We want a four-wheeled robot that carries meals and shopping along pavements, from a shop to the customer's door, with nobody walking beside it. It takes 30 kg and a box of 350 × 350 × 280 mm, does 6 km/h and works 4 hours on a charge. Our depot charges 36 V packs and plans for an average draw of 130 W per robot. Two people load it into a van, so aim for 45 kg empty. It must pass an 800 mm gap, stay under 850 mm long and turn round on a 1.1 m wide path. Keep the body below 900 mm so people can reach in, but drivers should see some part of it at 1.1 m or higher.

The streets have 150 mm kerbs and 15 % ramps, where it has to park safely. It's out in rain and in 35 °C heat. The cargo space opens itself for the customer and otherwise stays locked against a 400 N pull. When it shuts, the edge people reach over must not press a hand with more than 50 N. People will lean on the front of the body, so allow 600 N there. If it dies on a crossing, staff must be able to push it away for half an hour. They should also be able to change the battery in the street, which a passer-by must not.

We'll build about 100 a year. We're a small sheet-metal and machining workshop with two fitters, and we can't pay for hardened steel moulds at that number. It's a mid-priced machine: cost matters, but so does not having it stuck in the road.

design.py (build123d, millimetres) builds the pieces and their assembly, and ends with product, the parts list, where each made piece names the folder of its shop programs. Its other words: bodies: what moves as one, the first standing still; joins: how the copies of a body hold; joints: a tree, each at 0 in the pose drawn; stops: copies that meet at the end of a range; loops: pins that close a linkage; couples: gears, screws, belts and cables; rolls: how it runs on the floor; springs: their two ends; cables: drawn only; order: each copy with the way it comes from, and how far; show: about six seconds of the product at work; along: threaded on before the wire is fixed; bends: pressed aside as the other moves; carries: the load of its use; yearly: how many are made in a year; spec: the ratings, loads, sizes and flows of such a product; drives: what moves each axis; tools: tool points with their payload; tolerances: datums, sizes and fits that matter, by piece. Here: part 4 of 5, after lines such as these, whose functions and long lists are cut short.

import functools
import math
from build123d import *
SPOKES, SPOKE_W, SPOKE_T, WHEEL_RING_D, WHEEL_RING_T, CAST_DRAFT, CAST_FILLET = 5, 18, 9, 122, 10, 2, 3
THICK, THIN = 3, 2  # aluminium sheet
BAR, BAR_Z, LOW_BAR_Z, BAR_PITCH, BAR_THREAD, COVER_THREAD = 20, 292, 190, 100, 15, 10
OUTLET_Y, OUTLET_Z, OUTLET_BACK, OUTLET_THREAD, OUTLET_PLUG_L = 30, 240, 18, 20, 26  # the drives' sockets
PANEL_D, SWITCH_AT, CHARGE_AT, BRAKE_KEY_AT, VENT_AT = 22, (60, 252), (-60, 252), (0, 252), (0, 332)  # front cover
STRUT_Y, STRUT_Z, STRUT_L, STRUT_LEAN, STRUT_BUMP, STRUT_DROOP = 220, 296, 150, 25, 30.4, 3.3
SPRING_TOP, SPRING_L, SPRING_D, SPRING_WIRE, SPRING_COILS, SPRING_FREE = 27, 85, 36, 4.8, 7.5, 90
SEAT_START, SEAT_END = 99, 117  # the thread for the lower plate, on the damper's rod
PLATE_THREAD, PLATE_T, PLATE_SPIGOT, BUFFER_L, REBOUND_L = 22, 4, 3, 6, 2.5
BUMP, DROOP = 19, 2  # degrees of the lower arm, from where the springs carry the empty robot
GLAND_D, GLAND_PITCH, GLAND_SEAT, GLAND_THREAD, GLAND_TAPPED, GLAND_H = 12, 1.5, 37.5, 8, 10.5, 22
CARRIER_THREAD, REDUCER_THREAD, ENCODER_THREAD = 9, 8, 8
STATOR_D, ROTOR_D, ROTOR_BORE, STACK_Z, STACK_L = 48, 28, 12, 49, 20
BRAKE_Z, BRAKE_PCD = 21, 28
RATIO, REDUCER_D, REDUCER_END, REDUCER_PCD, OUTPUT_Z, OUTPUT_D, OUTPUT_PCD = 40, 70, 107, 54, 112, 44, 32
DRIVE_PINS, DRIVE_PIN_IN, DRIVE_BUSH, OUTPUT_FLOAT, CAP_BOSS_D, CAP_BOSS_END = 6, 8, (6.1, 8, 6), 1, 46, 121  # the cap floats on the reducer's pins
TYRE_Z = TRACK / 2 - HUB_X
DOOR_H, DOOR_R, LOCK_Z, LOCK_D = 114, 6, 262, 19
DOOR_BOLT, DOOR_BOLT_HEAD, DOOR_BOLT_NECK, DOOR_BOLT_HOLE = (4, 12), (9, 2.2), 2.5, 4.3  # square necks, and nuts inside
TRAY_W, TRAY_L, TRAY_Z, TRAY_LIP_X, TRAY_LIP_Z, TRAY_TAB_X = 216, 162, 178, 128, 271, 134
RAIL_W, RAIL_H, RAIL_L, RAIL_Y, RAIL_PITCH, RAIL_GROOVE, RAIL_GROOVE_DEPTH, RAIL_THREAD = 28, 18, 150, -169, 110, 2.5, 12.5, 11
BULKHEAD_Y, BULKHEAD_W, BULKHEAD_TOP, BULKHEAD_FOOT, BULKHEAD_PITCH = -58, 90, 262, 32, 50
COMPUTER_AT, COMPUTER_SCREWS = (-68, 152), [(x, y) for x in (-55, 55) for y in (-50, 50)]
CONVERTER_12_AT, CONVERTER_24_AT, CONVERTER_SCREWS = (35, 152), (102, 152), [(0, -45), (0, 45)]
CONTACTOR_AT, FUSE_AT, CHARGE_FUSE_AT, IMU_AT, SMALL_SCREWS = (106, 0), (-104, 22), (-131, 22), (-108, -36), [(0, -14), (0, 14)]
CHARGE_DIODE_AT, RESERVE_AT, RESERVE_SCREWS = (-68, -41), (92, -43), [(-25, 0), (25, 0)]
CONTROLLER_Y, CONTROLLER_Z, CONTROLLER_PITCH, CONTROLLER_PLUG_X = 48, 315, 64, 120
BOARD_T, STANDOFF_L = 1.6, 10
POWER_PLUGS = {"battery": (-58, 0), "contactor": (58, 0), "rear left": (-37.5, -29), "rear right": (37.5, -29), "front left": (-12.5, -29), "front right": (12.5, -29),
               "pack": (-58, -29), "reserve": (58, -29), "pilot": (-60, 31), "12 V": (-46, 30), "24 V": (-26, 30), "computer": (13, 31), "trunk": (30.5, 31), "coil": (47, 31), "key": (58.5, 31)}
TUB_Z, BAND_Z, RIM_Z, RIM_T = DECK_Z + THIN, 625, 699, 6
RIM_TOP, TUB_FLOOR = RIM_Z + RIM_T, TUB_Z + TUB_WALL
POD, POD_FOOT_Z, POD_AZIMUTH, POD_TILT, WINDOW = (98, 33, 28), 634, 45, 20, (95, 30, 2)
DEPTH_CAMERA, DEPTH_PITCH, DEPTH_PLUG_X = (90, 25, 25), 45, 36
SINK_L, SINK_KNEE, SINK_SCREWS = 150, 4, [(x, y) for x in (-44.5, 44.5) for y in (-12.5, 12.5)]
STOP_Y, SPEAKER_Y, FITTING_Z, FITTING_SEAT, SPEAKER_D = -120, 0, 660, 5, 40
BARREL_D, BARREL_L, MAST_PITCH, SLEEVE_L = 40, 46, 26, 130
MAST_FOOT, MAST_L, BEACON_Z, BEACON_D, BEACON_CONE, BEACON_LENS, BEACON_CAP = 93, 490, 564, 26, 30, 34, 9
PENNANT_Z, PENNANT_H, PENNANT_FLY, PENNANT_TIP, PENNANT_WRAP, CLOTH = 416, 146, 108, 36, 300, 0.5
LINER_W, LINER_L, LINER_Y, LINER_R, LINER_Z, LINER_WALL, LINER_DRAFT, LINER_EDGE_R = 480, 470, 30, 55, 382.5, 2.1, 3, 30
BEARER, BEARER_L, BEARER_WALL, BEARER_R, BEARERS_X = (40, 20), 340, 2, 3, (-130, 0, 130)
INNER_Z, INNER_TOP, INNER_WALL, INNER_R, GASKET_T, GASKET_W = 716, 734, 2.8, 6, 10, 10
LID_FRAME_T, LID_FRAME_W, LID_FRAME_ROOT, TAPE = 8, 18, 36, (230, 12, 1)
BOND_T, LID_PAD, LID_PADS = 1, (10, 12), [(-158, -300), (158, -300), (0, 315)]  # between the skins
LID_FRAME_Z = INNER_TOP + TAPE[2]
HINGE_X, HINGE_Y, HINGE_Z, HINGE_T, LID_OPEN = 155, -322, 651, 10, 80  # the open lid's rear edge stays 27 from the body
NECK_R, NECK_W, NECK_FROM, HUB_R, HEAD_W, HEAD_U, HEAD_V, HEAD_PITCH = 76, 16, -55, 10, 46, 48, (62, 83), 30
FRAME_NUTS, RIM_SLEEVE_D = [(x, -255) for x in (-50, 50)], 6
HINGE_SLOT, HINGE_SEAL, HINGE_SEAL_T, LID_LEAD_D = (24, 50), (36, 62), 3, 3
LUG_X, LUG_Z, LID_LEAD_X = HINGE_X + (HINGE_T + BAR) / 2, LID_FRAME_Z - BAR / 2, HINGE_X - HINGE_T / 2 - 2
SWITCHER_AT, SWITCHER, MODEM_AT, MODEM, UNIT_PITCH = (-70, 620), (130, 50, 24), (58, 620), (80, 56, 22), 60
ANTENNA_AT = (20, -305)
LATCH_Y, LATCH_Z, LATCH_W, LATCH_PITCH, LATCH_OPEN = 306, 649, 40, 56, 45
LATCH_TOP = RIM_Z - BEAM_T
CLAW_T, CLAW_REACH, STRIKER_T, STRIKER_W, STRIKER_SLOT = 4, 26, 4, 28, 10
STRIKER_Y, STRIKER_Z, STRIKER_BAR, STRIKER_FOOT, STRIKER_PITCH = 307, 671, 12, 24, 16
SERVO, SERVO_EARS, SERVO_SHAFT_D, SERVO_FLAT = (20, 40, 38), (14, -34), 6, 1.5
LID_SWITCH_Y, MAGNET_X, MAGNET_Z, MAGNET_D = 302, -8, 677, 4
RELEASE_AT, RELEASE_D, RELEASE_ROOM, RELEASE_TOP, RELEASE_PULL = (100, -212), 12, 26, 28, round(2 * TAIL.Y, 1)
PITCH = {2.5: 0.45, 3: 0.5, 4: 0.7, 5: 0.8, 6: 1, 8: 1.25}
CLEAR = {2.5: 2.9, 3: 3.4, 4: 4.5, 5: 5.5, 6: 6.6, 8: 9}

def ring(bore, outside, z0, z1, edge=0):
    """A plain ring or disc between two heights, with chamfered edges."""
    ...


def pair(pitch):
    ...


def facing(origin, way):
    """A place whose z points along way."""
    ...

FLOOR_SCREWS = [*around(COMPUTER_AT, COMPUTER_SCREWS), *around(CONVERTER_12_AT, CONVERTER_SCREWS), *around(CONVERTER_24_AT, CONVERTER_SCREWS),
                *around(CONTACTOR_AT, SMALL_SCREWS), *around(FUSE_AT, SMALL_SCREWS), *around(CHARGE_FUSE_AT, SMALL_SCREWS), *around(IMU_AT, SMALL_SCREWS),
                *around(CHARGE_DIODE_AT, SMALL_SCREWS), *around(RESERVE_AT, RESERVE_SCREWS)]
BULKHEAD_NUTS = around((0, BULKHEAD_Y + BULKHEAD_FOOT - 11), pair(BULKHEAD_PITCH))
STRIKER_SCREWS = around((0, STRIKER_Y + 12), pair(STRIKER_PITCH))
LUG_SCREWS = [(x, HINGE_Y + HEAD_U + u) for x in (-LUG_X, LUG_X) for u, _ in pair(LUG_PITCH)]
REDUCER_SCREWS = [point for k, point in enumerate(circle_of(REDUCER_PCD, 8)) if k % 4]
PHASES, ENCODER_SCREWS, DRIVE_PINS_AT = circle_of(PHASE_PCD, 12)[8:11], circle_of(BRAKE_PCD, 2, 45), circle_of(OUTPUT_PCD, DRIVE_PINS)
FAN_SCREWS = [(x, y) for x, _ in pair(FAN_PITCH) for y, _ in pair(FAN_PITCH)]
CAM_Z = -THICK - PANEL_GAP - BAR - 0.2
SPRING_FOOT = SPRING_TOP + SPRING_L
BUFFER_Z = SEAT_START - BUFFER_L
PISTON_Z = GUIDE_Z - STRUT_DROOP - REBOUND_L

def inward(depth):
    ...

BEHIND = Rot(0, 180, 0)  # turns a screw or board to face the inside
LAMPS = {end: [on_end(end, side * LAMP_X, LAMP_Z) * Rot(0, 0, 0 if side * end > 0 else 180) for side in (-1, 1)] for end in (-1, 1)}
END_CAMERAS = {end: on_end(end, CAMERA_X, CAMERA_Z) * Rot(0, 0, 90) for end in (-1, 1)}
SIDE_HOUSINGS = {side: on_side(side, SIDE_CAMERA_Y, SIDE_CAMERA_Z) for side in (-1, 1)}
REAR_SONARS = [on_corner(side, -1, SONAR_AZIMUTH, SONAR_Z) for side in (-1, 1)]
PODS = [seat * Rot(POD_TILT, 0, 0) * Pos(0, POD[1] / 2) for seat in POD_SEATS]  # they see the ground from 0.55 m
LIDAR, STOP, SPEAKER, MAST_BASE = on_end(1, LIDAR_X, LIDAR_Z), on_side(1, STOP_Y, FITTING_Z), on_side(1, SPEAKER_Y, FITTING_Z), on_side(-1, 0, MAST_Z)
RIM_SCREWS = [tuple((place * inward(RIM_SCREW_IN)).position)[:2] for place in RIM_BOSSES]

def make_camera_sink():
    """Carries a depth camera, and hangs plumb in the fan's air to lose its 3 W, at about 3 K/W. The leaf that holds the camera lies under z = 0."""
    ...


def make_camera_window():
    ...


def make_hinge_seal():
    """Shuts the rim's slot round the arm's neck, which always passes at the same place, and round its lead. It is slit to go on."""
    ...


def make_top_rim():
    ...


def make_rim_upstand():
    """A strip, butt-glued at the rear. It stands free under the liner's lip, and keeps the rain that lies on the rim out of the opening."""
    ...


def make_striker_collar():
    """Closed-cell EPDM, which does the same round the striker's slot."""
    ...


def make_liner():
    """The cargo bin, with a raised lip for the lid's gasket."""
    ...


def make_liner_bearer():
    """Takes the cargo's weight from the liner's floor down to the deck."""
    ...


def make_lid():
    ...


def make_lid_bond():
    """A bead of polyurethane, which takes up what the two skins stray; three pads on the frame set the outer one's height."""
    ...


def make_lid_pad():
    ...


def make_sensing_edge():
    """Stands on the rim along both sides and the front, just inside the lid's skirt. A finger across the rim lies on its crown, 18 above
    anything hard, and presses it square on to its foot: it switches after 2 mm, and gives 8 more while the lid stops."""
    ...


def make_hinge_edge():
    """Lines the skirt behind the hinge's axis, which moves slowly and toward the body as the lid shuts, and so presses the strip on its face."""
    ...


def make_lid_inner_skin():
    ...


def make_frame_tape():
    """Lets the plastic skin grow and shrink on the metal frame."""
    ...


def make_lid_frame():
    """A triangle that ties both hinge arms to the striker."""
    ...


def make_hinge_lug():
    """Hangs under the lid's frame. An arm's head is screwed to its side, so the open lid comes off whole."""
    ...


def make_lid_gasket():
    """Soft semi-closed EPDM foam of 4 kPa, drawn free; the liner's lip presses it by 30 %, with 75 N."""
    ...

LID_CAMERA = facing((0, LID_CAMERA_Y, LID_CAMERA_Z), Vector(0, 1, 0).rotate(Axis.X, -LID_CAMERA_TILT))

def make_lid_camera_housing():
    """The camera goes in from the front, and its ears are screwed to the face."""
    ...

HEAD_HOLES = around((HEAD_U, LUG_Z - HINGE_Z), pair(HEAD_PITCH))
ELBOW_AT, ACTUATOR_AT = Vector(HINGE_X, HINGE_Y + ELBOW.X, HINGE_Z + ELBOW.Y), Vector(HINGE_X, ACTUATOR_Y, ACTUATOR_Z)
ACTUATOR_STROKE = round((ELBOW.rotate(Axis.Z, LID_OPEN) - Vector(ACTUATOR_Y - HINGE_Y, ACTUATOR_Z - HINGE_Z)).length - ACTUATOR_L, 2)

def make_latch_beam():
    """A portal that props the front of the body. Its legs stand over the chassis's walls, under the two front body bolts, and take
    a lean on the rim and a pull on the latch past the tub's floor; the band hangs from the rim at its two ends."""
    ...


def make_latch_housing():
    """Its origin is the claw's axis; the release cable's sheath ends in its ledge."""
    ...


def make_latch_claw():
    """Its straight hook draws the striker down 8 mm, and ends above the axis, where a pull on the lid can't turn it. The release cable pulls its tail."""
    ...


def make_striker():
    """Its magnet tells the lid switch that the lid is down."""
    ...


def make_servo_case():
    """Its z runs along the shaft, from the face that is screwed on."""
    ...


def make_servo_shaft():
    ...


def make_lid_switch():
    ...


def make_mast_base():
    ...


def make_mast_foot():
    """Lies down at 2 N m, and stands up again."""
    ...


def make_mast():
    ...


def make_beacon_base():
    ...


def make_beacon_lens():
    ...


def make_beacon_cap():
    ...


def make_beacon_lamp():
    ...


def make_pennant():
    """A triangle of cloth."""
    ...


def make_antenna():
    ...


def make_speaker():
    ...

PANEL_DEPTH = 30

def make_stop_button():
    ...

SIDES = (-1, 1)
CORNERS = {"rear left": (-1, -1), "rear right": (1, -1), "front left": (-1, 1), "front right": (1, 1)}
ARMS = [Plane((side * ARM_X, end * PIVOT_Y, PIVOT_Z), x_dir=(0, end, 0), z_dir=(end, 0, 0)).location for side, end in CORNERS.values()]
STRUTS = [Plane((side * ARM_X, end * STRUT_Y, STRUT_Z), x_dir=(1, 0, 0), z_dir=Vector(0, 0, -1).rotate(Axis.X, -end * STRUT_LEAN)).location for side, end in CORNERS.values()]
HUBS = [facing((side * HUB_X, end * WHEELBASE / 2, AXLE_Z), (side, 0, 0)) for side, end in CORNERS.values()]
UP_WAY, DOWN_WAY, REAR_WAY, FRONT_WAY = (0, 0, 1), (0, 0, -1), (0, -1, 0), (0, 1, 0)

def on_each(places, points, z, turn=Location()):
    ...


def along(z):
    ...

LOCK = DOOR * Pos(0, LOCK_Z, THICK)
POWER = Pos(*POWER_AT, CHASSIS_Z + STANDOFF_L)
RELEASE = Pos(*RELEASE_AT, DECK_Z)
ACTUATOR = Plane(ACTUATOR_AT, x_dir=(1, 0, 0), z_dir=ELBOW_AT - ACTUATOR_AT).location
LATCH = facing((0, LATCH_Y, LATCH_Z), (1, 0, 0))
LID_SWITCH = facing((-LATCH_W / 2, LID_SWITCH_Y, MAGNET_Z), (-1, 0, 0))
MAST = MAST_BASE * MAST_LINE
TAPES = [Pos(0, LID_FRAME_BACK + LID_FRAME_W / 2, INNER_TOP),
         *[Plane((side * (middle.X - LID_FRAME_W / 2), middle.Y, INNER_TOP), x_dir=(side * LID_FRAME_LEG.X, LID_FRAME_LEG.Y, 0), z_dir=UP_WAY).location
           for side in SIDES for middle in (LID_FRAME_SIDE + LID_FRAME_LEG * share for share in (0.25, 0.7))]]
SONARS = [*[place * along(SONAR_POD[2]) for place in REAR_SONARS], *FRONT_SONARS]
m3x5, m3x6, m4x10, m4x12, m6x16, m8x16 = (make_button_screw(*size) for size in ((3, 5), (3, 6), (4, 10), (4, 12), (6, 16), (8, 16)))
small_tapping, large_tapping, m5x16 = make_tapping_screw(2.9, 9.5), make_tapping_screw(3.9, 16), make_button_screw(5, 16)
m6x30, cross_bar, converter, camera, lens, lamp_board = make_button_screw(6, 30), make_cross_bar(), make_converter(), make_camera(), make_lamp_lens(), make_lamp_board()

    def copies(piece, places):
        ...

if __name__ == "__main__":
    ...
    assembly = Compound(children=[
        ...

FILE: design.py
        *copies(make_camera_sink(), [place * inward(POD[2]) for place in PODS]),  # Camera sink
        *copies(m3x5, on_each(PODS, pair(DEPTH_PITCH), -POD[2] - THIN, BEHIND)),  # Depth camera screw
        *copies(small_tapping, on_each(PODS, SINK_SCREWS, -POD[2] - THIN, BEHIND)),  # Sink screw
        *copies(make_camera_window(), [place * inward(WINDOW[2]) for place in PODS]),  # Camera window
        STOP * make_stop_button(),  # Stop button-1
        SPEAKER * inward(FITTING_SEAT) * make_speaker(),  # Speaker-1
        MAST_BASE * make_mast_base(),  # Mast base-1
        *copies(large_tapping, on_each([MAST_BASE], pair(MAST_PITCH), -FITTING_SEAT, BEHIND)),  # Mast screw
        MAST * make_mast_foot(),  # Mast foot-1
        MAST * along(MAST_FOOT) * make_mast(),  # Mast-1
        MAST * along(PENNANT_Z) * Rot(0, 0, 90) * make_pennant(),  # Pennant-1
        MAST * along(BEACON_Z) * make_beacon_base(),  # Beacon base-1
        MAST * along(BEACON_Z + BEACON_CONE + 4) * make_beacon_lamp(),  # Beacon lamp-1
        MAST * along(BEACON_Z + BEACON_CONE) * make_beacon_lens(),  # Beacon lens-1
        MAST * along(BEACON_Z + BEACON_CONE + BEACON_LENS) * make_beacon_cap(),  # Beacon cap-1
        Location() * make_top_rim(),  # Top rim-1
        along(RIM_TOP) * make_rim_upstand(),  # Rim upstand-1
        along(RIM_TOP) * make_striker_collar(),  # Striker collar-1
        along(RIM_TOP) * make_sensing_edge(),  # Sensing edge-1
        *copies(make_hinge_seal(), [Pos(side * HINGE_X, HINGE_Y + HEAD_U, RIM_TOP + HINGE_SEAL_T / 2) * Rot(0, 90 + 90 * side, 0) for side in SIDES]),  # Hinge seal
        *copies(large_tapping, [Pos(x, y, RIM_TOP) for x, y in RIM_SCREWS]),  # Rim screw
        *copies(ring(CLEAR[4], RIM_SLEEVE_D, 0, RIM_T), [Pos(x, y, RIM_Z) for x, y in FRAME_NUTS]),  # Rim sleeve
        *copies(m4x12, [Pos(x, y, RIM_TOP) for x, y in FRAME_NUTS]),  # Frame screw
        Pos(*ANTENNA_AT, RIM_Z) * make_antenna(),  # Antenna-1
        Location() * make_latch_beam(),  # Latch beam-1
        Pos(0, LATCH_Y, LATCH_Z) * make_latch_housing(),  # Latch housing-1
        *copies(ring(5, 6, -8, 0), [Pos(x, LATCH_Y, LATCH_TOP) for x, _ in pair(LATCH_PITCH)]),  # Latch insert
        *copies(m5x16, [Pos(x, LATCH_Y, RIM_TOP) for x, _ in pair(LATCH_PITCH)]),  # Latch screw
        LATCH * inward(CLAW_T / 2) * make_latch_claw(),  # Latch claw-1
        LATCH * along(LATCH_W / 2) * make_servo_case(),  # Servo case-1
        LATCH * along(LATCH_W / 2) * make_servo_shaft(),  # Servo shaft-1
        *copies(small_tapping, on_each([LATCH], [(0, y) for y in SERVO_EARS], LATCH_W / 2 + 2.5)),  # Servo screw
        LID_SWITCH * make_lid_switch(),  # Lid switch-1
        *copies(make_liner_bearer(), [Pos(x, LINER_Y, TUB_FLOOR + BEARER[1] / 2) for x in BEARERS_X]),  # Liner bearer
        Location() * make_liner(),  # Cargo liner-1
        Location() * make_lid_inner_skin(),  # Lid inner skin-1
        *copies(make_frame_tape(), TAPES),  # Frame tape
        along(LID_FRAME_Z) * make_lid_frame(),  # Lid frame-1
        *copies(make_hinge_lug(), [Pos(side * LUG_X, HINGE_Y + HEAD_U, LUG_Z) for side in SIDES]),  # Hinge lug
        *copies(m6x30, [facing((x, y, LID_FRAME_Z - BAR), DOWN_WAY) for x, y in LUG_SCREWS]),  # Lug screw, thread lock
        *copies(m6x30, [facing((side * (HINGE_X - HINGE_T / 2), HINGE_Y + u, HINGE_Z + v), (-side, 0, 0)) for side in SIDES for u, v in HEAD_HOLES]),  # Hinge screw, thread lock
        Location() * make_striker(),  # Striker-1
        facing((MAGNET_X, STRIKER_Y - STRIKER_T / 2, MAGNET_Z), FRONT_WAY) * ring(0, MAGNET_D, 0, STRIKER_T, 0.15),  # Lid magnet-1
        *copies(m4x12, [facing((x, y, LID_FRAME_Z - STRIKER_T), DOWN_WAY) for x, y in STRIKER_SCREWS]),  # Striker screw, thread lock
        along(INNER_TOP - INNER_WALL) * make_lid_gasket(),  # Lid gasket-1
        Location() * make_lid_camera_housing(),  # Lid camera housing-1
        *copies(make_lid_pad(), [facing((x, y, LID_FRAME_Z + LID_FRAME_T), DOWN_WAY) for x, y in LID_PADS]),  # Lid pad
        Location() * make_lid(),  # Lid-1
        Location() * make_lid_bond(),  # Lid bond-1
        Location() * make_hinge_edge(),  # Hinge edge-1
    ])


# ---------------------------------------------------------------- product

def spot(place, x=0, y=0, z=0):
    return [round(value, 2) for value in (place * Pos(x, y, z)).position]


def way(place, sign=1):
    """The direction of a place's z."""
    return [round(sign * value, 4) for value in place.z_axis.direction]


def named(name, *numbers):
    return [f"{name}-{n}" for n in numbers]


def run(name, first, count):
    return named(name, *range(first, first + count))


def one(n, *names):
    return [f"{name}-{n}" for name in names]


def put(names, direction=None, travel=40):
    step = {"put": [names] if isinstance(names, str) else names}
    return {**step, "from": list(direction), "travel": travel} if direction else step


def group(name, *steps):
    return {"group": name, "steps": list(steps)}


def made(folder, material, finish, **more):
    return {"folder": folder, "material": material, "finish": finish, **more}


def bought(name, grams, finish="black plastic", material=None, threads=(), **more):
    return {"bought": name, "grams": grams, "finish": finish, **({"material": material} if material else {}), **({"threads": list(threads)} if threads else {}), **more}


def standard(name, finish="stainless steel"):
    return {"bought": name, "finish": finish}


def thread(d, start, end, male=False, pitch=None):
    return {"male": male, "d": d, "pitch": pitch or PITCH[d], "from": list(start), "to": list(end)}


def base_threads(holes, d=4, depth=9):
    return [thread(d, (x, y, 0), (x, y, depth)) for x, y in holes]


SHEET, BAR_STOCK, STAINLESS, ANODISED = "aluminium 5052-H32", "aluminium 6061-T6", "stainless steel 304", "black anodised"
PANEL_THREAD = [thread(PANEL_D, (0, 0, 0), (0, 0, -PANEL_DEPTH), True, 1)]
MOTOR = "frameless brushless motor 48x20, 36 V, 0.45 Nm rated, 1.45 Nm peak at 21 A, 5000 rpm"
REDUCER = "planetary reducer 40:1, two stages, hardened gears, 70 mm, 25 Nm rated, 64 Nm peak, flange with six pin holes"
BRAKE = "spring-applied brake 24 V 4 W, 0.2 Nm, with encoder seat"
ENCODER = "magnetic encoder, 4096 counts, with keyed socket for 8 x 1 A"
DAMPER = "oil damper with rubber bump and rebound buffers, 153 between eyes, 37 stroke, M22x1 spring seats"
LID_ACTUATOR = "linear actuator 24 V 24 W, 300 N, 100 stroke, 20 mm/s, lead screw with overload clutch at 350 N, Hall encoder and end switches"
LATCH_SERVO = "sealed servo 24 V, 2 Nm, with spur gears, potentiometer and 6 mm D shaft"
BATTERY_SOCKET = "blind-mate battery socket 60 V 60 A, with two data contacts"
CAM_LOCK = "cam lock 19 mm with key"
RELEASE_CABLE = "push-pull release cable, 1.2 m, with knob and M12x1.5 bulkhead guide"

pieces = {
    "Chassis": made("chassis", SHEET, "black paint"),
    "Deck": made("deck", SHEET, "black paint"),
    "Cross bar": made("cross_bar", BAR_STOCK, "aluminium"),
    "End panel": made("end_panel", SHEET, "black paint"),
    "Front cover": made("front_cover", SHEET, "black paint"),
    "Cover gasket": made("cover_gasket", "foam", "black foam"),
    "Door gasket": made("door_gasket", "foam", "black foam"),
    "Bulkhead": made("bulkhead", SHEET, "aluminium"),
    "Battery door": made("battery_door", SHEET, "black paint"),
    "Battery tray": made("battery_tray", SHEET, "aluminium"),
    "Drawer rail": made("drawer_rail", "acetal (POM)", "black plastic"),
    "Lock cam": made("lock_cam", STAINLESS, "stainless steel"),
    "Pivot shaft": made("pivot_shaft", "stainless steel 420", "stainless steel"),
    "Pivot boss": made("pivot_boss", BAR_STOCK, "aluminium"),
    "Lower arm": made("lower_arm", BAR_STOCK, "aluminium"),
    "Upper arm": made("upper_arm", BAR_STOCK, "aluminium"),
    "Spring": made("spring", "spring steel", "#8a2f38 paint"),
    "Spring plate": made("spring_plate", BAR_STOCK, "aluminium", threads=[thread(PLATE_THREAD, (0, 0, -PLATE_T), (0, 0, PLATE_SPIGOT), pitch=1)]),
    "Eye sleeve": made("eye_sleeve", "stainless steel 303", "stainless steel"),
    "Hub carrier": made("hub_carrier", BAR_STOCK, ANODISED),
    "Hub spindle": made("hub_spindle", BAR_STOCK, "grey anodised"),
    "Hub shell": made("hub_shell", BAR_STOCK, ANODISED),
    "Hub cap": made("hub_cap", BAR_STOCK, ANODISED),
    "Bearing spacer": made("bearing_spacer", BAR_STOCK, "aluminium"),
    "Inner spacer": made("inner_spacer", BAR_STOCK, "aluminium"),
    "Rotor shaft": made("rotor_shaft", "stainless steel 303", "stainless steel"),
    "Wheel": made("wheel", "aluminium A356", "aluminium"),
    "Tub": made("tub", "ASA", "#e4e4ee plastic"),
    "Hinge frame": made("hinge_frame", SHEET, "aluminium"),
    "Tie bar": made("tie_bar", BAR_STOCK, "aluminium"),
    "Hinge arm": made("hinge_arm", BAR_STOCK, "aluminium"),
    "Hinge pin": made("hinge_pin", "stainless steel 303", "stainless steel"),
    "Hinge lug": made("hinge_lug", BAR_STOCK, "aluminium"),
    "Lid stop": made("lid_stop", BAR_STOCK, "aluminium"),
    "Hinge seal": made("hinge_seal", "rubber EPDM", "black rubber"),
    "Rear band": made("rear_band", "PA12", "black paint"),
    "Front band": made("front_band", "PA12", "black paint"),
    "Left band": made("left_band", "PA12", "black paint"),
    "Right band": made("right_band", "PA12", "black paint"),
    "Tail lamp lens": made("lamp_lens", "acrylic", "#b4b4b4 plastic"),
    "Head lamp lens": made("lamp_lens", "acrylic", "#f0f0f0 plastic"),
    "Tail lamp board": made("tail_lamp_board", "FR4", "green"),
    "Head lamp board": made("head_lamp_board", "FR4", "green"),
    "Power board": made("power_board", "FR4", "green"),
    "Safety board": made("safety_board", "FR4", "green"),
    "Side camera housing": made("side_camera_housing", "PA12", "grey paint"),
    "Sonar pod": made("sonar_pod", "PA12", "black paint"),
    "Camera pod": made("camera_pod", "PA12", "black paint"),
    "Camera sink": made("camera_sink", SHEET, ANODISED),
    "Camera window": made("camera_window", "acrylic", "clear"),
    "Mast base": made("mast_base", "PA12", "black paint"),
    "Pennant": made("pennant", "fabric", "#e6c412 fabric"),
    "Beacon base": made("beacon_base", "PA12", "black paint"),
    "Beacon lens": made("beacon_lens", "acrylic", "#9c9fa0 plastic"),
    "Beacon cap": made("beacon_cap", "PA12", "black paint"),
    "Top rim": made("top_rim", "ASA", "#e4e4ee plastic"),
    "Striker collar": made("striker_collar", "foam", "black foam"),
    "Board roof": made("board_roof", SHEET, "aluminium"),
    "Latch beam": made("latch_beam", SHEET, "aluminium"),
    "Latch housing": made("latch_housing", "PA12", "dark grey plastic"),
    "Latch claw": made("latch_claw", STAINLESS, "stainless steel"),
    "Striker": made("striker", STAINLESS, "stainless steel"),
    "Liner bearer": made("liner_bearer", "PVC", "grey plastic"),
    "Cargo liner": made("cargo_liner", "ABS", "grey plastic"),
    "Lid inner skin": made("lid_inner_skin", "ABS", "grey plastic"),
    "Lid frame": made("lid_frame", BAR_STOCK, "aluminium"),
    "Lid gasket": made("lid_gasket", "foam", "black foam"),
    "Lid camera housing": made("lid_camera_housing", "PA12", "dark grey plastic"),
    "Lid": made("lid", "ASA", "#22c8cc plastic"),
    "Tyre": bought("pneumatic tyre 57-203, 12 1/2 x 2 1/4, with inner tube", 570, "black rubber", "rubber NR"),
    "Tyre valve": bought("bent Schrader valve of the inner tube, in its rubber foot", 6, "black rubber", "rubber NR"),
    "Motor stator": bought(MOTOR, 200, "copper", "electrical steel M270-35A"),
    "Motor rotor": bought(MOTOR, 80, "steel", "steel"),
    "Reducer case": bought(REDUCER, 475, "steel", "steel"),
    "Reducer input": bought(REDUCER, 25, "steel", "steel"),
    "Reducer output": bought(REDUCER, 122, "steel", "steel"),
    "Reducer bearing inner": bought(REDUCER, 8, "steel", "bearing steel 100Cr6"),
    "Reducer bearing outer": bought(REDUCER, 5, "steel", "bearing steel 100Cr6"),
    "Drive bush": bought("PTFE-lined steel bush 6x8x6", 0.9, "steel", "steel"),
    "Brake body": bought(BRAKE, 95, "zinc steel", "steel", [thread(2.5, (x, y, BRAKE_Z), (x, y, BRAKE_Z + ENCODER_THREAD)) for x, y in ENCODER_SCREWS]),
    "Brake hub": bought(BRAKE, 8, "steel", "steel"),
    "Encoder": bought(ENCODER, 5, "green plastic"),
    "Phase plug": bought("keyed in-line plug and socket, 3 x 15 A, 30 A peak", 3, "yellow plastic"),
    "Encoder magnet": bought(ENCODER, 0.6, "nickel", "neodymium magnet"),
    "Hub bearing inner": bought("ball bearing 6812-2RS C3 60x78x10", 42, "steel", "bearing steel 100Cr6"),
    "Hub bearing outer": bought("ball bearing 6812-2RS C3 60x78x10", 62, "steel", "bearing steel 100Cr6"),
    "Rotor bearing inner": {"bought": "BEARING 688"},
    "Rotor bearing outer": {"bought": "BEARING 688"},
    "Hub seal": bought("shaft seal G 70x78x5 NBR", 8, "black rubber", "rubber NBR"),
    "Cap O-ring": {"bought": "ORING 85x1.5", "material": "rubber NBR"},
    "Carrier O-ring": {"bought": "ORING 47x1.5", "material": "rubber NBR"},
    "Lead gland": bought("cable gland M12x1.5, IP68, clamps 4 to 8, with O-ring", 18, "stainless steel", STAINLESS, [thread(GLAND_D, (0, 0, 0), (0, 0, -GLAND_THREAD), True, GLAND_PITCH)]),
    "Trunk grommet": bought("split sealing grommet 28 for four cables, EPDM", 16, "black rubber", "rubber EPDM"),
    "Damper body": bought(DAMPER, 60, ANODISED, "aluminium", [thread(PLATE_THREAD, (0, 0, 16.5), (0, 0, 36), True, 1)]),
    "Damper rod": bought(DAMPER, 50, "chrome", "steel", [thread(PLATE_THREAD, (0, 0, SEAT_END), (0, 0, BUFFER_Z + BUFFER_L), True, 1)]),
    "Buffer": bought(DAMPER, 1.5, "black rubber", "rubber NR"),
    "Rebound buffer": bought(DAMPER, 0.3, "black rubber", "rubber NBR"),
    "Pivot bush": bought("flanged polymer bush 16x18x17", 2, "dark grey plastic", "acetal (POM)"),
    "Hinge bush": bought("flanged polymer bush 10x12x9", 0.7, "dark grey plastic", "acetal (POM)"),
    "Battery": bought("lithium-ion battery pack 36 V 17.5 Ah, 50 A peak, in a sealed case, with protection board, thermistor, current sense, CAN, carrying strap and blind-mate plug", 3500, "dark grey plastic"),
    "Reserve battery": bought("LiFePO4 reserve battery 25.6 V 0.6 Ah in a case, with 24 V charger, protection board, thermistor and 2 A fuse", 190, "blue plastic", threads=base_threads(RESERVE_SCREWS)),
    "Battery socket": bought(BATTERY_SOCKET, 40, threads=base_threads(pair(BULKHEAD_PITCH))),
    "Socket contact": bought(BATTERY_SOCKET, 5, "brass", "brass"),
    "Data contact": bought(BATTERY_SOCKET, 1.5, "brass", "brass"),
    "Socket bush": bought("rubber bush 12 x 5 with bonded steel sleeve, for M4", 1.5, "black rubber", "rubber EPDM"),
    "Lock housing": bought(CAM_LOCK, 24, "chrome", "zinc", [thread(LOCK_D, (0, 0, 0), (0, 0, CAM_Z + 1), True, 1)]),
    "Lock barrel": bought(CAM_LOCK, 22, "chrome", "zinc", [thread(4, (0, 0, CAM_Z - THICK), (0, 0, CAM_Z + 7))]),
    "Lock nut": bought("thin nut M19x1", 3, "zinc steel", "steel", [thread(LOCK_D, (0, 0, 0), (0, 0, 3), pitch=1)]),
    "Computer": bought("fanless computer 12 V 30 W with CAN and Ethernet", 850, ANODISED, "aluminium", base_threads(COMPUTER_SCREWS)),
    "Converter 12 V": bought("DC-DC converter 36 V to 12 V 8 A", 280, "aluminium", "aluminium", base_threads(CONVERTER_SCREWS)),
    "Converter 24 V": bought("DC-DC converter 36 V to 24 V 4 A", 280, "aluminium", "aluminium", base_threads(CONVERTER_SCREWS)),
    "Contactor": bought("contactor 60 V 80 A, 24 V coil", 150, threads=base_threads(SMALL_SCREWS)),
    "Main fuse": bought("fuse 58 V 50 A in its holder", 50, threads=base_threads(SMALL_SCREWS)),
    "Inertial unit": bought("inertial measurement unit 5 V, USB", 25, "orange plastic", threads=base_threads(SMALL_SCREWS)),
    "Motor controller": bought("brushless motor controller 48 V 15 A, 30 A peak, with 24 V logic supply input, encoder input, 24 V torque-off input and CAN", 140, "aluminium", "aluminium", base_threads(pair(CONTROLLER_PITCH))),
    "Main switch": bought("rotary main switch 48 V 63 A, M22", 45, "red plastic", threads=PANEL_THREAD),
    "Charge socket": bought("charge socket 42 V 8 A with pilot contact and cap, M22", 30, threads=PANEL_THREAD),
    "Charge fuse": bought("fuse 58 V 10 A in its holder", 18, threads=base_threads(SMALL_SCREWS)),
    "Charge diode": bought("ideal diode module 60 V 15 A, potted", 25, threads=base_threads(SMALL_SCREWS)),
    "Brake key switch": bought("sealed key switch 24 V 3 A, one contact opens and one shuts, M22", 40, "chrome", threads=PANEL_THREAD),
    "Stop button": bought("emergency stop button 48 V 6 A, M22", 40, "red plastic", threads=PANEL_THREAD),
    "Panel nut": bought("panel nut M22x1", 2, material="PA6", threads=[thread(PANEL_D, (0, 0, 0), (0, 0, 4), pitch=1)]),
    "Vent": bought("membrane vent plug M12x1.5", 3, material="PA6", threads=[thread(12, (0, 0, 0), (0, 0, -8), True, 1.5)]),
    "Drive socket": bought("sealed panel socket M22x1, 3 x 25 A and 8 x 2 A", 22,
                           threads=[thread(PANEL_D, (0, 0, 0), (0, 0, -OUTLET_BACK), True, 1), thread(OUTLET_THREAD, (0, 0, 12), (0, 0, 3), True, 1)]),
    "Drive plug": bought("sealed cable plug M20x1, 3 x 25 A and 8 x 2 A", 20, threads=[thread(OUTLET_THREAD, (0, 0, 4), (0, 0, 12), pitch=1)]),
    "Release guide": bought(RELEASE_CABLE, 22, "stainless steel", STAINLESS, [thread(RELEASE_D, (0, 0, 0), (0, 0, RELEASE_TOP), True, 1.5)]),
    "Release knob": bought(RELEASE_CABLE, 10, "red plastic"),
    "Sensing edge": bought("hollow adhesive sensing edge 3.3 V, 10 x 18 x 1900, switches at 20 N and 2 mm, 8 mm overtravel, with 8k2 end resistor", 170, "black rubber", "rubber EPDM"),
    "Hinge edge": bought("adhesive sensing edge 3.3 V, 4 x 8 x 530, with 8k2 end resistor", 17, "black rubber", "rubber EPDM"),
    "Fan": bought("fan 24 V 1.7 W, 60 x 60, 35 m3/h, IP68, with filter mat and guard", 70, threads=base_threads(FAN_SCREWS)),
    "Lid bond": bought("bead of polyurethane adhesive", 35, "black rubber", "rubber"),
    "Lid pad": standard(f"FOOT {LID_PAD[0]}x{LID_PAD[1]}", "black rubber"),
    "Gland nut": bought("gland lock nut M12x1.5", 1, material="PA6", threads=[thread(12, (0, 0, 0), (0, 0, 4), pitch=1.5)]),
    "Actuator case": bought(LID_ACTUATOR, 620, "aluminium", "aluminium"),
    "Actuator rod": bought(LID_ACTUATOR, 110, "stainless steel", "aluminium"),
    "Clevis pin": bought("grooved clevis pin 8 x 22", 10, "stainless steel", STAINLESS),
    "Servo case": bought(LATCH_SERVO, 65),
    "Servo shaft": bought(LATCH_SERVO, 10, "steel", "steel"),
    "Lid switch": bought("Hall proximity switch 3.3 V", 3),
    "Camera hub": bought("camera hub 12 V 40 W, twelve USB 3 ports", 180, ANODISED, "aluminium", base_threads(pair(UNIT_PITCH))),
    "Modem": bought("LTE modem and satellite receiver 5 V 4 W", 120, "dark grey plastic", threads=base_threads(pair(UNIT_PITCH))),
    "Antenna": bought("LTE and GNSS antenna, adhesive", 45),
    "Surround camera": bought("wide-angle camera 5 V, M12 lens", 18),
    "Lid camera": bought("8 megapixel camera 5 V, M12 lens", 20),
    "Depth camera": bought("colour and depth camera 5 V, 87 degrees", 72, "aluminium", threads=base_threads(pair(DEPTH_PITCH), 3, 4)),
    "Lidar": bought("solid-state range lidar 5 V, forward-looking", 12),
    "Ultrasonic sensor": bought("ultrasonic sensor 24 V, sealed", 14),
    "Speaker": bought("speaker 5 V 3 W, USB, waterproof", 28),
    "Beacon lamp": bought("LED beacon lamp 24 V 1 W", 5, "white plastic"),
    "Mast": bought("pultruded glass-fibre tube 8 x 5 x 490", 28, material="glass-fibre"),
    "Mast foot": bought("sprung whip foot for an 8 mm mast, in a rubber boot", 45),
    "Bolt sleeve": bought("spacer sleeve 6.6 x 8.5 x 2.5", 0.5, "stainless steel", STAINLESS),
    "Rim sleeve": bought("spacer sleeve 4.5 x 6 x 6", 0.6, "stainless steel", STAINLESS),
    "Rim upstand": bought("self-adhesive closed-cell EPDM strip 10 x 10 x 1850", 28, "black foam", "foam"),
    "Frame tape": bought("double-sided acrylic foam tape 230 x 12 x 1", 2, "grey foam", "foam"),
    **{name: bought("thick washer DIN 7349 M6", 4.6, "stainless steel", STAINLESS) for name in ("Body washer", "Pin washer")},
    "Door bolt": bought("cup square bolt M4x12, A2", 1.9, "stainless steel", STAINLESS, [thread(4, (0, 0, -DOOR_BOLT_NECK), (0, 0, -DOOR_BOLT[1]), True)]),
    "Bar screw, thread lock": bought("shear-head bolt M6x16, A2", 5, "stainless steel", STAINLESS, [thread(6, (0, 0, 0), (0, 0, -16), True)]),
    "Cover screw, thread lock": bought("button head security screw M4x10, pin hexalobular, A2", 1.4, "stainless steel", STAINLESS, [thread(4, (0, 0, 0), (0, 0, -10), True)]),
    "Pivot washer": bought("large washer ISO 7093 M8", 6, "stainless steel", STAINLESS),
    **{name: standard(size) for size, names in {
        "ISO7380 M3x6": ["Board screw"], "ISO7380 M3x5": ["Depth camera screw"], "ISO7380 M4x8": ["Cam screw, thread lock"],
        "ISO7380 M4x10": ["Panel screw, thread lock", "Floor screw", "Controller screw", "Unit screw", "Fan screw, nylon patch"],
        "ISO7380 M4x12": ["Socket screw", "Rail screw", "Frame screw", "Striker screw, thread lock"], "ISO7380 M5x16": ["Latch screw"],
        "ISO7380 M6x30": ["Hinge screw, thread lock", "Lug screw, thread lock"], "ISO2338 3x12": ["Reducer dowel"], "ISO2338 4x10": ["Shell dowel"], "ISO2338 5x12": ["Carrier dowel"], "ISO2338 6x14": ["Output dowel"],
        "ISO7380 M6x16": ["Pin screw, thread lock", "Stop screw, thread lock", "Body bolt"], "ISO7380 M8x16": ["Pivot screw, thread lock", "Upper arm screw, thread lock"],
        "ISO4762 M2.5x8": ["Encoder screw, thread lock"], "ISO4762 M3x14": ["Cap screw, thread lock"], "ISO4762 M3x20": ["Brake screw, thread lock"], "ISO4762 M4x20": ["Carrier screw, thread lock"],
        "ISO4762 M5x25": ["Wheel screw, thread lock"], "ISO4762 M8x35": ["Pinch screw, thread lock"], "ISO4762 M6x45": ["Lower eye bolt"], "ISO4762 M6x40": ["Upper eye bolt, thread lock"],
        "ISO4026 M4x8": ["Boss screw, thread lock"], "ISO7040 M6": ["Eye nut"], "ISO10511 M4": ["Door nut"], "ISO7089 M4": ["Cam washer"], "DIN6799 8": ["Pin clip"], "DIN6799 6": ["Clevis clip"], "DIN6799 5": ["Brake clip"],
        "TAPPING 2.9x9.5": ["Lamp screw", "Sensor screw", "Sink screw", "Servo screw"], "TAPPING 3.9x16": ["Mast screw", "Rim screw"],
        "CLINCH M4": ["Bulkhead nut", "Frame nut"], "CLINCH M6": ["Body nut"], "STANDOFF M3x10": ["Standoff"]}.items() for name in names},
    "Reducer screw, thread lock": standard("ISO4762 M3x35", "blackened steel"),  # class 12.9
    "Lid magnet": standard("MAGNET 4x4", "nickel"),
    "Latch insert": standard("INSERT M5x8", "brass"),
}

bodies = {"frame": ["Chassis-1"],
          "lid": one(1, "Lid", "Lid inner skin", "Lid frame", "Striker", "Lid magnet", "Lid gasket", "Lid camera housing", "Lid camera", "Lid bond", "Hinge edge")
          + run("Hinge arm", 1, 2) + run("Hinge bush", 1, 2) + run("Hinge lug", 1, 2) + run("Lug screw, thread lock", 1, 4) + run("Lid pad", 1, len(LID_PADS))
          + run("Hinge screw, thread lock", 1, 4) + run("Striker screw, thread lock", 1, 2) + run("Sensor screw", 11, 2) + run("Frame tape", 1, len(TAPES)),
          "actuator": ["Actuator case-1"], "actuator rod": one(1, "Actuator rod", "Clevis pin", "Clevis clip"), "claw": one(1, "Latch claw", "Servo shaft"), "release": ["Release knob-1"],
          "drawer": one(1, "Battery door", "Door gasket", "Battery tray", "Battery", "Lock housing", "Lock nut") + run("Door bolt", 1, 8) + run("Door nut", 1, 8),
          "lock": one(1, "Lock barrel", "Lock cam", "Cam washer", "Cam screw, thread lock")}

# Glue is polyurethane between tub and band and between the lid's skins, structural acrylic on the body's other plastics, and retaining compound in the hub drives and the striker.
# Gaskets, upstands, hinge seals, sensing edges, frame tape, phase plugs, antenna and camera windows stick by adhesive tape
# The latch's inserts are set with heat, tyres and buffers are stretched on, and the trunk's grommet is pushed in
# A bead of polyurethane, not drawn, seals the fixed seams of deck, end panel and band, the screws through them and the sensors' noses
joins = [*[[nut, "Chassis-1", "press"] for nut in run("Body nut", 1, 6) + run("Standoff", 1, 4) + run("Pivot boss", 1, 4)],
         *[[nut, "Hinge frame-1", "press"] for nut in run("Frame nut", 1, 2) + run("Standoff", 5, 4)],
         *[[nut, "Bulkhead-1", "press"] for nut in run("Bulkhead nut", 1, 2)],
         *[[insert, "Latch housing-1", "press"] for insert in run("Latch insert", 1, 2)], *[[*one(n, "Hinge bush", "Hinge arm"), "press"] for n in (1, 2)],
         ["Trunk grommet-1", "Tub-1", "press"], *[[bush, "Bulkhead-1", "press"] for bush in run("Socket bush", 1, 2)], *[["Cargo liner-1", under, "rests"] for under in run("Liner bearer", 1, 3)],
         *[[piece, base, "glue"] for base, held in {
             "Tub-1": one(1, "Rear band", "Front band", "Left band", "Right band") + run("Liner bearer", 1, 3),
             "Rear band-1": run("Tail lamp lens", 1, 2) + run("Sonar pod", 1, 2) + run("Ultrasonic sensor", 1, 2),
             "Front band-1": run("Head lamp lens", 1, 2) + run("Camera pod", 1, 3) + run("Ultrasonic sensor", 3, 2),
             "Left band-1": ["Side camera housing-1"], "Right band-1": ["Side camera housing-2", "Speaker-1"],
             **{f"Camera pod-{n}": [f"Camera window-{n}"] for n in (1, 2, 3)},
             "Mast base-1": ["Mast foot-1"], "Mast-1": one(1, "Mast foot", "Pennant", "Beacon base"), "Beacon base-1": one(1, "Beacon lamp", "Beacon lens"), "Beacon lens-1": ["Beacon cap-1"],
             "Top rim-1": one(1, "Antenna", "Rim upstand", "Striker collar", "Sensing edge") + run("Hinge seal", 1, 2), "Latch housing-1": ["Lid switch-1"], "Striker-1": ["Lid magnet-1"], "Battery door-1": ["Door gasket-1"], "Front cover-1": ["Cover gasket-1"],
             "Lid inner skin-1": one(1, "Lid bond", "Lid gasket", "Lid camera housing") + run("Frame tape", 1, len(TAPES)), "Lid-1": one(1, "Lid bond", "Hinge edge"),
             "Lid frame-1": run("Frame tape", 1, len(TAPES)) + run("Lid pad", 1, len(LID_PADS))}.items() for piece in held]]

UNLATCHED = {"latch": LATCH_OPEN}
joints = [
    {"name": "latch", "type": "hinge", "on": "frame", "moves": "claw", "at": spot(LATCH), "axis": [1, 0, 0], "range": [0, LATCH_OPEN]},
    {"name": "lid release", "type": "slide", "on": "frame", "moves": "release", "at": spot(RELEASE), "axis": list(DOWN_WAY), "range": [0, RELEASE_PULL]},
    {"name": "lid", "type": "hinge", "on": "frame", "moves": "lid", "at": [0, HINGE_Y, HINGE_Z], "axis": [1, 0, 0], "range": [0, LID_OPEN], "after": UNLATCHED},
    {"name": "actuator swing", "type": "hinge", "on": "frame", "moves": "actuator", "at": list(ACTUATOR_AT), "axis": [1, 0, 0], "range": [-5.9, 0], "after": UNLATCHED},
    {"name": "lid actuator", "type": "slide", "on": "actuator", "moves": "actuator rod", "at": list(ELBOW_AT), "axis": way(ACTUATOR), "range": [0, ACTUATOR_STROKE], "after": UNLATCHED},
    {"name": "battery drawer", "type": "slide", "on": "frame", "moves": "drawer", "at": [0, RAIL_Y, TRAY_LIP_Z], "axis": list(REAR_WAY), "range": [0, TRAY_L + 20], "comes_out": True, "after": {"key": 90}},
    {"name": "key", "type": "hinge", "on": "drawer", "moves": "lock", "at": spot(LOCK), "axis": list(REAR_WAY), "range": [0, 90], "holds_by": one(1, "Lock barrel", "Lock housing")},
]
loops = [{"between": ["actuator rod", "lid"], "at": list(ELBOW_AT), "axis": [1, 0, 0]}]
# The actuator's clutch slips at its peak, so a hand moves the lid with 40 N at its front edge.
# Either sensing edge stops it shutting, and while it shuts its current is limited to a pull of about 165 N, enough against a fresh breeze.
# It shuts at 5 mm/s, and only while the end resistors of both edges can be read.
drives = [{"joint": "lid actuator", "by": one(1, "Actuator case", "Actuator rod"), "rated": 300, "peak": 350, "speed": 20, "brake": True},
          {"joint": "latch", "by": one(1, "Servo case", "Servo shaft"), "rated": 1, "peak": 2, "speed": 180}]
couples = [{"follows": "lid release", "drive": "latch", "ratio": RELEASE_PULL / LATCH_OPEN, "cable": True}]
stops = [{"joint": "lid", "at": LID_OPEN, "between": one(2, "Hinge arm", "Lid stop")}]
springs, corner_steps, drive_steps = [], [], []

for n, (corner, (side, end)) in enumerate(CORNERS.items(), 1):
    arm, wheel, rotor, damper, rod = (f"{corner} {link}" for link in ("arm", "wheel", "rotor", "damper", "rod"))
    hub, strut, out, back = HUBS[n - 1], STRUTS[n - 1], (side, 0, 0), (-side, 0, 0)
    both = lambda name: named(name, n, n + 4)
    each = lambda name, count: run(name, (n - 1) * count + 1, count)
    bodies[arm] = (one(n, "Lower arm", "Pinch screw, thread lock", "Lower eye bolt", "Eye nut", "Hub carrier", "Carrier O-ring", "Lead gland", "Hub spindle", "Carrier dowel", "Inner spacer", "Motor stator", "Rotor bearing outer", "Brake body", "Encoder", "Phase plug", "Reducer case", "Reducer bearing outer")
                   + [f"Eye sleeve-{n + 4}"] + both("Pivot bush") + both("Hub bearing inner") + each("Carrier screw, thread lock", 4) + each("Brake screw, thread lock", 2) + each("Encoder screw, thread lock", 2)
                   + each("Reducer screw, thread lock", len(REDUCER_SCREWS)) + each("Reducer dowel", 2))
    bodies[wheel] = (one(n, "Hub shell", "Bearing spacer", "Hub seal", "Hub cap", "Cap O-ring", "Reducer output", "Reducer bearing inner", "Shell dowel", "Wheel", "Tyre", "Tyre valve")
                     + both("Hub bearing outer") + each("Output dowel", DRIVE_PINS) + each("Drive bush", DRIVE_PINS) + each("Cap screw, thread lock", 2) + each("Wheel screw, thread lock", SPOKES))
    bodies[rotor] = one(n, "Rotor shaft", "Motor rotor", "Rotor bearing inner", "Brake hub", "Brake clip", "Encoder magnet", "Reducer input")
    bodies[damper] = one(n, "Damper body", "Spring plate")
    bodies[rod] = one(n, "Damper rod", "Buffer", "Rebound buffer") + [f"Spring plate-{n + 4}"]
    joins += [*[[bush, f"Lower arm-{n}", "press"] for bush in both("Pivot bush")], *[[dowel, f"Hub spindle-{n}", "press"] for dowel in [f"Carrier dowel-{n}", *each("Reducer dowel", 2)]], [*one(n, "Rotor bearing outer", "Hub spindle"), "glue"],
              *[[part, f"Hub shell-{n}", "press"] for part in both("Hub bearing outer") + one(n, "Hub seal", "Shell dowel")], *[[part, f"Rotor shaft-{n}", "glue"] for part in one(n, "Motor rotor", "Encoder magnet")],
              [*one(n, "Rotor bearing inner", "Rotor shaft"), "press"], [*one(n, "Motor stator", "Hub spindle"), "glue"], [*one(n, "Hub carrier", "Lower arm"), "clamp"],
              [*one(n, "Phase plug", "Encoder"), "glue"], *[[*one(n, part, "Wheel"), "press"] for part in ("Tyre", "Tyre valve")], *[[*one(n, part, "Damper rod"), "press"] for part in ("Buffer", "Rebound buffer")],
              *[[dowel, f"Reducer output-{n}", "press"] for dowel in each("Output dowel", DRIVE_PINS)], *[[bush, f"Hub cap-{n}", "press"] for bush in each("Drive bush", DRIVE_PINS)]]
    joints += [{"name": f"{corner} suspension", "type": "hinge", "on": "frame", "moves": arm, "at": spot(ARMS[n - 1]), "axis": [end, 0, 0], "range": [-DROOP, BUMP], "holds_by": "load"},
               {"name": wheel, "type": "hinge", "on": arm, "moves": wheel, "at": spot(hub, z=TYRE_Z), "axis": [-1, 0, 0]},
               {"name": rotor, "type": "hinge", "on": arm, "moves": rotor, "at": spot(hub, z=STACK_Z), "axis": [-1, 0, 0]},
               {"name": f"{corner} strut swing", "type": "hinge", "on": "frame", "moves": damper, "at": spot(strut), "axis": [-end, 0, 0], "range": [0, 2.4]},
               {"name": f"{corner} strut", "type": "slide", "on": damper, "moves": rod, "at": spot(strut, z=PISTON_Z), "axis": way(strut, -1), "range": [-STRUT_DROOP, STRUT_BUMP], "holds_by": "load"}]
    loops.append({"between": [rod, arm], "at": spot(strut, z=STRUT_L), "axis": [1, 0, 0]})
    stops += [{"joint": f"{corner} suspension", "at": BUMP, "between": one(n, "Buffer", "Damper body")}, {"joint": f"{corner} suspension", "at": -DROOP, "between": one(n, "Rebound buffer", "Damper body")}]
    couples.append({"follows": rotor, "drive": wheel, "ratio": RATIO, "between": one(n, "Reducer input", "Reducer output"), "unit": True})
    springs.append({"copy": f"Spring-{n}", "from": [damper, spot(strut, z=SPRING_TOP)], "to": [rod, spot(strut, z=SPRING_FOOT)]})
    # The inertial unit takes the torque off at 30 degrees of pitch, so that the robot can't rear up on a kerb.
    # The brakes hold about twice what a 15 % slope asks; much more would tip the laden robot in an emergency stop.
    drives.append({"joint": wheel, "by": one(n, "Motor stator", "Motor rotor"), "rated": 16, "peak": 52, "speed": 630, "brake": True})
    corner_steps += [
        group(f"{corner} strut", put(one(n, "Damper body", "Damper rod", "Buffer", "Rebound buffer")), put(f"Spring plate-{n}", way(strut, -1), 50), put(f"Spring-{n}", way(strut), 120),
              put(f"Spring plate-{n + 4}", way(strut), 50), put(both("Eye sleeve"), out, 20)),
        group(arm, put(f"Lower arm-{n}"), put(f"Pivot bush-{n}", out, 20), put(f"Pivot bush-{n + 4}", back, 20), put(f"@{corner} strut", UP_WAY, 40),
              put(f"Lower eye bolt-{n}", back, 50), put(f"Eye nut-{n}", out, 20)),
        put(f"@{arm}", out, 60), put(f"Pivot washer-{n}", out), put(f"Pivot screw, thread lock-{n}", out), put(f"Upper arm-{n}", UP_WAY, 30), put(both("Upper arm screw, thread lock"), back, 30), put(f"Upper eye bolt, thread lock-{n}", out, 50)]
    drive_steps += [
        group(rotor, put(f"Rotor shaft-{n}"), put(f"Motor rotor-{n}", out, 50)),
        group(f"{corner} shell", put(f"Hub shell-{n}"), put(one(n, "Hub bearing inner", "Hub bearing outer"), out, 50), put(one(n, "Bearing spacer", "Inner spacer"), out, 50),
              put(one(n + 4, "Hub bearing inner", "Hub bearing outer"), out, 30), put(f"Hub seal-{n}", back, 20), put(f"Shell dowel-{n}", out, 20), put(f"Cap O-ring-{n}", out, 20)),
        group(f"{corner} carrier", put(f"Hub carrier-{n}"), put(f"Lead gland-{n}", UP_WAY, 20), put(f"Carrier O-ring-{n}", out, 20)),
        group(f"{corner} reducer", put(one(n, "Reducer case", "Reducer input", "Reducer output", "Reducer bearing inner", "Reducer bearing outer")), put(each("Output dowel", DRIVE_PINS), out, 20)),
        group(f"{corner} cap", put(f"Hub cap-{n}"), put(each("Drive bush", DRIVE_PINS), back, 60)),
        group(wheel, put(f"Wheel-{n}"), put(f"Tyre valve-{n}", UP_WAY, 8), put(f"Tyre-{n}", out, 60)),
        group(f"{corner} drive", put(f"Hub spindle-{n}"), put(f"Carrier dowel-{n}", back, 20), put(each("Reducer dowel", 2), out, 20), put(one(n, "Rotor bearing inner", "Rotor bearing outer"), out, 50),
              put(f"Motor stator-{n}", out), put(f"@{rotor}", out, 80), put(one(n, "Brake body", "Brake hub"), back), put(f"Brake clip-{n}", DOWN_WAY, 10), put(each("Brake screw, thread lock", 2), back),
              put(f"Encoder magnet-{n}", back, 20), put(f"Encoder-{n}", back, 20), put(each("Encoder screw, thread lock", 2), back), put(f"Phase plug-{n}", back, 20),
              put(f"@{corner} shell", out, 60), put(f"@{corner} reducer", out), put(each("Reducer screw, thread lock", len(REDUCER_SCREWS)), out, 50),
              # The lead's crimped ends go through the slack gland, click into their two housings and are plugged in in the open; it is drawn back as the carrier goes on, and the gland is tightened.
              put(f"@{corner} carrier", back), put(each("Carrier screw, thread lock", 4), back, 60), put(f"@{corner} cap", out, 60), put(each("Cap screw, thread lock", 2), back)),
        put(f"@{corner} drive", out, 60), put(f"Pinch screw, thread lock-{n}", (0, end, 0), 50), put(f"Drive plug-{n}", out, 20), put(f"@{wheel}", out, 80), put(each("Wheel screw, thread lock", SPOKES), out, 60)]


def sensor_steps(piece, place, screws):
    """A sensor or lamp board goes on from inside, and its screws after it."""
    return [put(piece, way(place, -1), 30), put(screws, way(place, -1), 30)]


def band_steps(end, lamp):
    steps = []
    for n, place in enumerate(LAMPS[end], 1):
        k = n if end < 0 else n + 2
        steps += [put(f"{lamp} lamp lens-{n}", way(place, -1), 20), *sensor_steps(f"{lamp} lamp board-{n}", place, run("Lamp screw", 2 * k - 1, 2)), put(f"Ultrasonic sensor-{k}", way(SONARS[k - 1], -1), 25)]
    k = 1 if end < 0 else 2
    return steps + sensor_steps(f"Surround camera-{k}", END_CAMERAS[end], run("Sensor screw", 2 * k - 1, 2))


def side_steps(n, side):
    place = SIDE_HOUSINGS[side]
    return [put(f"Side camera housing-{n}", way(place), 20), *sensor_steps(f"Surround camera-{n + 2}", place, run("Sensor screw", 2 * n + 3, 2))]


LEFT_WAY, RIGHT_WAY = (-1, 0, 0), (1, 0, 0)
order = [
    put("Chassis-1"), put(run("Body nut", 1, 6) + run("Standoff", 1, 4), DOWN_WAY, 20),
    put(named("Pivot boss", 1, 3), LEFT_WAY), put(named("Pivot boss", 2, 4), RIGHT_WAY),
    put(run("Pivot shaft", 1, 2), RIGHT_WAY, 400), put(run("Boss screw, thread lock", 1, 4), DOWN_WAY, 40),
    group("bulkhead", put("Bulkhead-1"), put(run("Bulkhead nut", 1, 2), UP_WAY, 20), put(run("Socket bush", 1, 2), FRONT_WAY, 20),
          put(["Battery socket-1", *run("Socket contact", 1, 2), *run("Data contact", 1, 2)], REAR_WAY), put(run("Socket screw", 1, 2), FRONT_WAY)),
    put("@bulkhead", UP_WAY, 200), put(one(1, "Computer", "Converter 12 V", "Converter 24 V", "Contactor", "Main fuse", "Charge fuse", "Inertial unit", "Charge diode"), UP_WAY, 200),
    put(named("Drive socket", 1, 3), LEFT_WAY), put(named("Drive socket", 2, 4), RIGHT_WAY), put(named("Panel nut", 5, 7), RIGHT_WAY, 20), put(named("Panel nut", 6, 8), LEFT_WAY, 20),
    put("Reserve battery-1", UP_WAY, 200), put(run("Floor screw", 1, len(FLOOR_SCREWS + BULKHEAD_NUTS)), DOWN_WAY), put("Power board-1", UP_WAY, 200), put(run("Board screw", 1, 4), UP_WAY, 200),
    put(run("Motor controller", 1, 4), UP_WAY, 100), put(run("Drawer rail", 1, 2), REAR_WAY, 170),
    put(run("Controller screw", 1, 4) + run("Rail screw", 1, 2), LEFT_WAY), put(run("Controller screw", 5, 4) + run("Rail screw", 3, 2), RIGHT_WAY),
    group("drawer",
          group("door", put("Battery door-1"), put("Door gasket-1", FRONT_WAY), put(one(1, "Lock housing", "Lock barrel"), REAR_WAY), put("Lock nut-1", FRONT_WAY), put("Lock cam-1", FRONT_WAY), put("Cam washer-1", FRONT_WAY), put("Cam screw, thread lock-1", FRONT_WAY)),
          put("@door"), put("Battery-1", FRONT_WAY, 50), put(run("Door bolt", 1, 8), REAR_WAY), put(run("Door nut", 1, 4), FRONT_WAY, 12),
          put("Battery tray-1", FRONT_WAY, 180), put(run("Door nut", 5, 4), FRONT_WAY, 20)),
    put("@drawer", REAR_WAY, 200), put("Cross bar-1", UP_WAY, 100), put(run("Cross bar", 2, 2), FRONT_WAY), put(run("Bar screw, thread lock", 1, 3), LEFT_WAY), put(run("Bar screw, thread lock", 4, 3), RIGHT_WAY),
    *corner_steps,
    put("End panel-1", REAR_WAY), put(run("Panel screw, thread lock", 1, 3), UP_WAY, 80),
    group("cover", put("Front cover-1"), put("Cover gasket-1", REAR_WAY), put(one(1, "Main switch", "Charge socket", "Brake key switch", "Vent"), FRONT_WAY), put(run("Panel nut", 1, 3) + ["Gland nut-1"], REAR_WAY)),
    put("@cover", FRONT_WAY, 50), put(run("Cover screw, thread lock", 1, 6), FRONT_WAY),
    *drive_steps,
    group("deck", put("Deck-1"), put(one(1, "Release guide", "Release knob"), DOWN_WAY), put("Gland nut-2", UP_WAY)),
    put("@deck", UP_WAY), put("Tub-1", UP_WAY), put(run("Bolt sleeve", 1, 6) + run("Liner bearer", 1, 3) + one(1, "Trunk grommet", "Fan"), UP_WAY, 300), put(run("Body washer", 1, 2), UP_WAY, 300),
    put(run("Fan screw, nylon patch", 1, 4), DOWN_WAY),
    *[group(f"hinge arm {n}", put(f"Hinge arm-{n}"), put(f"Hinge bush-{n}", (side, 0, 0), 20)) for n, side in enumerate(SIDES, 1)],
    group("lid drive", put("@hinge arm 2"), put(one(1, "Actuator case", "Actuator rod"), way(ACTUATOR, -1)), put("Clevis pin-1", LEFT_WAY, 30), put("Clevis clip-1", REAR_WAY, 20)),
    group("hinge frame", put("Hinge frame-1"), put(run("Frame nut", 1, 2), DOWN_WAY, 20), put(run("Standoff", 5, 4), REAR_WAY, 20),
          put("Tie bar-1", LEFT_WAY), put("Pin washer-1", RIGHT_WAY), put("Pin washer-2", RIGHT_WAY), put("Hinge pin-1", RIGHT_WAY), put(run("Hinge pin", 2, 2), LEFT_WAY), put("Pin screw, thread lock-1", LEFT_WAY), put(run("Pin screw, thread lock", 2, 2), RIGHT_WAY),
          put("Lid stop-1", RIGHT_WAY), put("Lid stop-2", LEFT_WAY), put("Stop screw, thread lock-1", LEFT_WAY), put("Stop screw, thread lock-2", RIGHT_WAY),
          put("@hinge arm 1", RIGHT_WAY, 25), put("@lid drive", LEFT_WAY, 25), put("Pin clip-1", FRONT_WAY, 12), put(run("Pin clip", 2, 2), FRONT_WAY, 12),
          put(one(1, "Camera hub", "Modem"), REAR_WAY, 100), put("Safety board-1", FRONT_WAY), put(run("Board screw", 5, 4), FRONT_WAY), put("Board roof-1", FRONT_WAY, 50), put(run("Unit screw", 1, 4), FRONT_WAY)),
    put("@hinge frame", UP_WAY, 300), put(run("Body bolt", 1, 4), UP_WAY, 300),
    group("rear band", put("Rear band-1"), *[put(f"Sonar pod-{n}", way(place), 20) for n, place in enumerate(REAR_SONARS, 1)], *band_steps(-1, "Tail")),
    *[group(f"pod {n}", put(f"Camera pod-{n}"), put(f"Camera window-{n}", way(place))) for n, place in enumerate(PODS, 1)],
    *[group(f"depth camera {n}", put(f"Camera sink-{n}"), put(f"Depth camera-{n}", way(place)), put(run("Depth camera screw", 2 * n - 1, 2), way(place, -1))) for n, place in enumerate(PODS, 1)],
    group("front band", put("Front band-1"), *band_steps(1, "Head"), *sensor_steps("Lidar-1", LIDAR, run("Sensor screw", 9, 2)), *[put(f"@pod {n}", way(place), 50) for n, place in enumerate(PODS, 1)],
          *[step for n, place in enumerate(PODS, 1) for step in sensor_steps(f"@depth camera {n}", place, run("Sink screw", 4 * n - 3, 4))]),
    group("left band", put("Left band-1"), *side_steps(1, -1), put("Mast base-1", LEFT_WAY), put(run("Mast screw", 1, 2), RIGHT_WAY)),
    group("right band", put("Right band-1"), *side_steps(2, 1), put("Stop button-1", way(STOP)), put("Panel nut-4", way(STOP, -1)), put("Speaker-1", LEFT_WAY)),
    *[put(f"@{segment} band", UP_WAY, 220) for segment in ("rear", "front", "left", "right")],
    group("latch", put("Latch housing-1"), put(run("Latch insert", 1, 2), UP_WAY, 20), put("Lid switch-1", LEFT_WAY, 20)),
    group("rim", put("Top rim-1"), put("Antenna-1", DOWN_WAY), put("@latch", DOWN_WAY), put("Latch claw-1", REAR_WAY, 50),
          put(one(1, "Servo case", "Servo shaft"), RIGHT_WAY, 50), put(run("Servo screw", 1, 2), RIGHT_WAY, 60), put("Latch beam-1", REAR_WAY, 60), put(run("Latch screw", 1, 2), UP_WAY)),
    put("@rim", UP_WAY, 350), put(run("Body bolt", 5, 2), UP_WAY, 350), put(run("Rim sleeve", 1, 2), UP_WAY), put(run("Rim screw", 1, len(RIM_SCREWS)) + run("Frame screw", 1, 2), UP_WAY),
    put(one(1, "Rim upstand", "Striker collar", "Sensing edge"), UP_WAY),
    {"put": run("Hinge seal", 1, 2), "in_place": "opened"}, put("Cargo liner-1", UP_WAY, 360),
    group("striker", put("Striker-1"), put("Lid magnet-1", REAR_WAY, 20)),
    group("lid camera", put("Lid camera housing-1"), put("Lid camera-1", way(LID_CAMERA)), put(run("Sensor screw", 11, 2), way(LID_CAMERA))),
    group("lid", put("Lid inner skin-1"), put(run("Frame tape", 1, len(TAPES)), UP_WAY), put("Lid frame-1", UP_WAY), put(run("Lid pad", 1, len(LID_PADS)), UP_WAY), put("Lid gasket-1", DOWN_WAY), put("@lid camera", DOWN_WAY),
          put("Lid-1", UP_WAY, 60), {"put": ["Lid bond-1"], "in_place": "poured"}, put("Hinge edge-1", DOWN_WAY), put(run("Hinge lug", 1, 2), DOWN_WAY), put(run("Lug screw, thread lock", 1, 4), DOWN_WAY),
          put("@striker", DOWN_WAY), put(run("Striker screw, thread lock", 1, 2), DOWN_WAY)),
    put("@lid", UP_WAY, 80), put(run("Hinge screw, thread lock", 1, 2), RIGHT_WAY), put(run("Hinge screw, thread lock", 3, 2), LEFT_WAY),
    group("mast", put("Mast-1"), put("Mast foot-1", way(MAST, -1)), put("Pennant-1", way(MAST), 180), put("Beacon base-1", way(MAST)), put("Beacon lamp-1", way(MAST)), put("Beacon lens-1", way(MAST)), put("Beacon cap-1", way(MAST))),
    put("@mast", way(MAST), 140),
]


def lead(d, *corners, finish="black rubber", bend=None):
    """A cable through corners, each rounded at over three diameters. A body's name stands before the corners that it carries."""
    carrier, path = "frame", []
    for corner in corners:
        if isinstance(corner, str):
            carrier = corner
        else:
            path.append((carrier, Vector(*corner)))
    ways = [(b[1] - a[1]).normalized() for a, b in zip(path, path[1:])]
    through = [(*path[0], ways[0])]
    for (carrier, corner), a, b in zip(path[1:], ways, ways[1:]):
        radius, half = bend or 3.3 * d, math.radians(a.get_angle(b)) / 2
        if half > 0.1:
            bulge = (b - a).normalized() * radius * (1 / math.cos(half) - 1)
            through += [(carrier, corner - a * radius * math.tan(half), a), (carrier, corner + bulge, (a + b).normalized()), (carrier, corner + b * radius * math.tan(half), b)]
        else:
            through.append((carrier, corner, (a + b).normalized()))
    through.append((*path[-1], ways[-1]))
    return {"d": d, "finish": finish, "through": [[carrier, [round(v, 2) for v in point], [round(v, 3) for v in heading]] for carrier, point, heading in through]}


def arch(start, end, z):
    """Up from one socket, across at that height and down to the other."""
    return [start, (start[0], start[1], z), (end[0], end[1], z), end]


def power_plug(name, beside=0):
    return spot(POWER * Pos(0, beside), *POWER_PLUGS[name], BOARD_T)
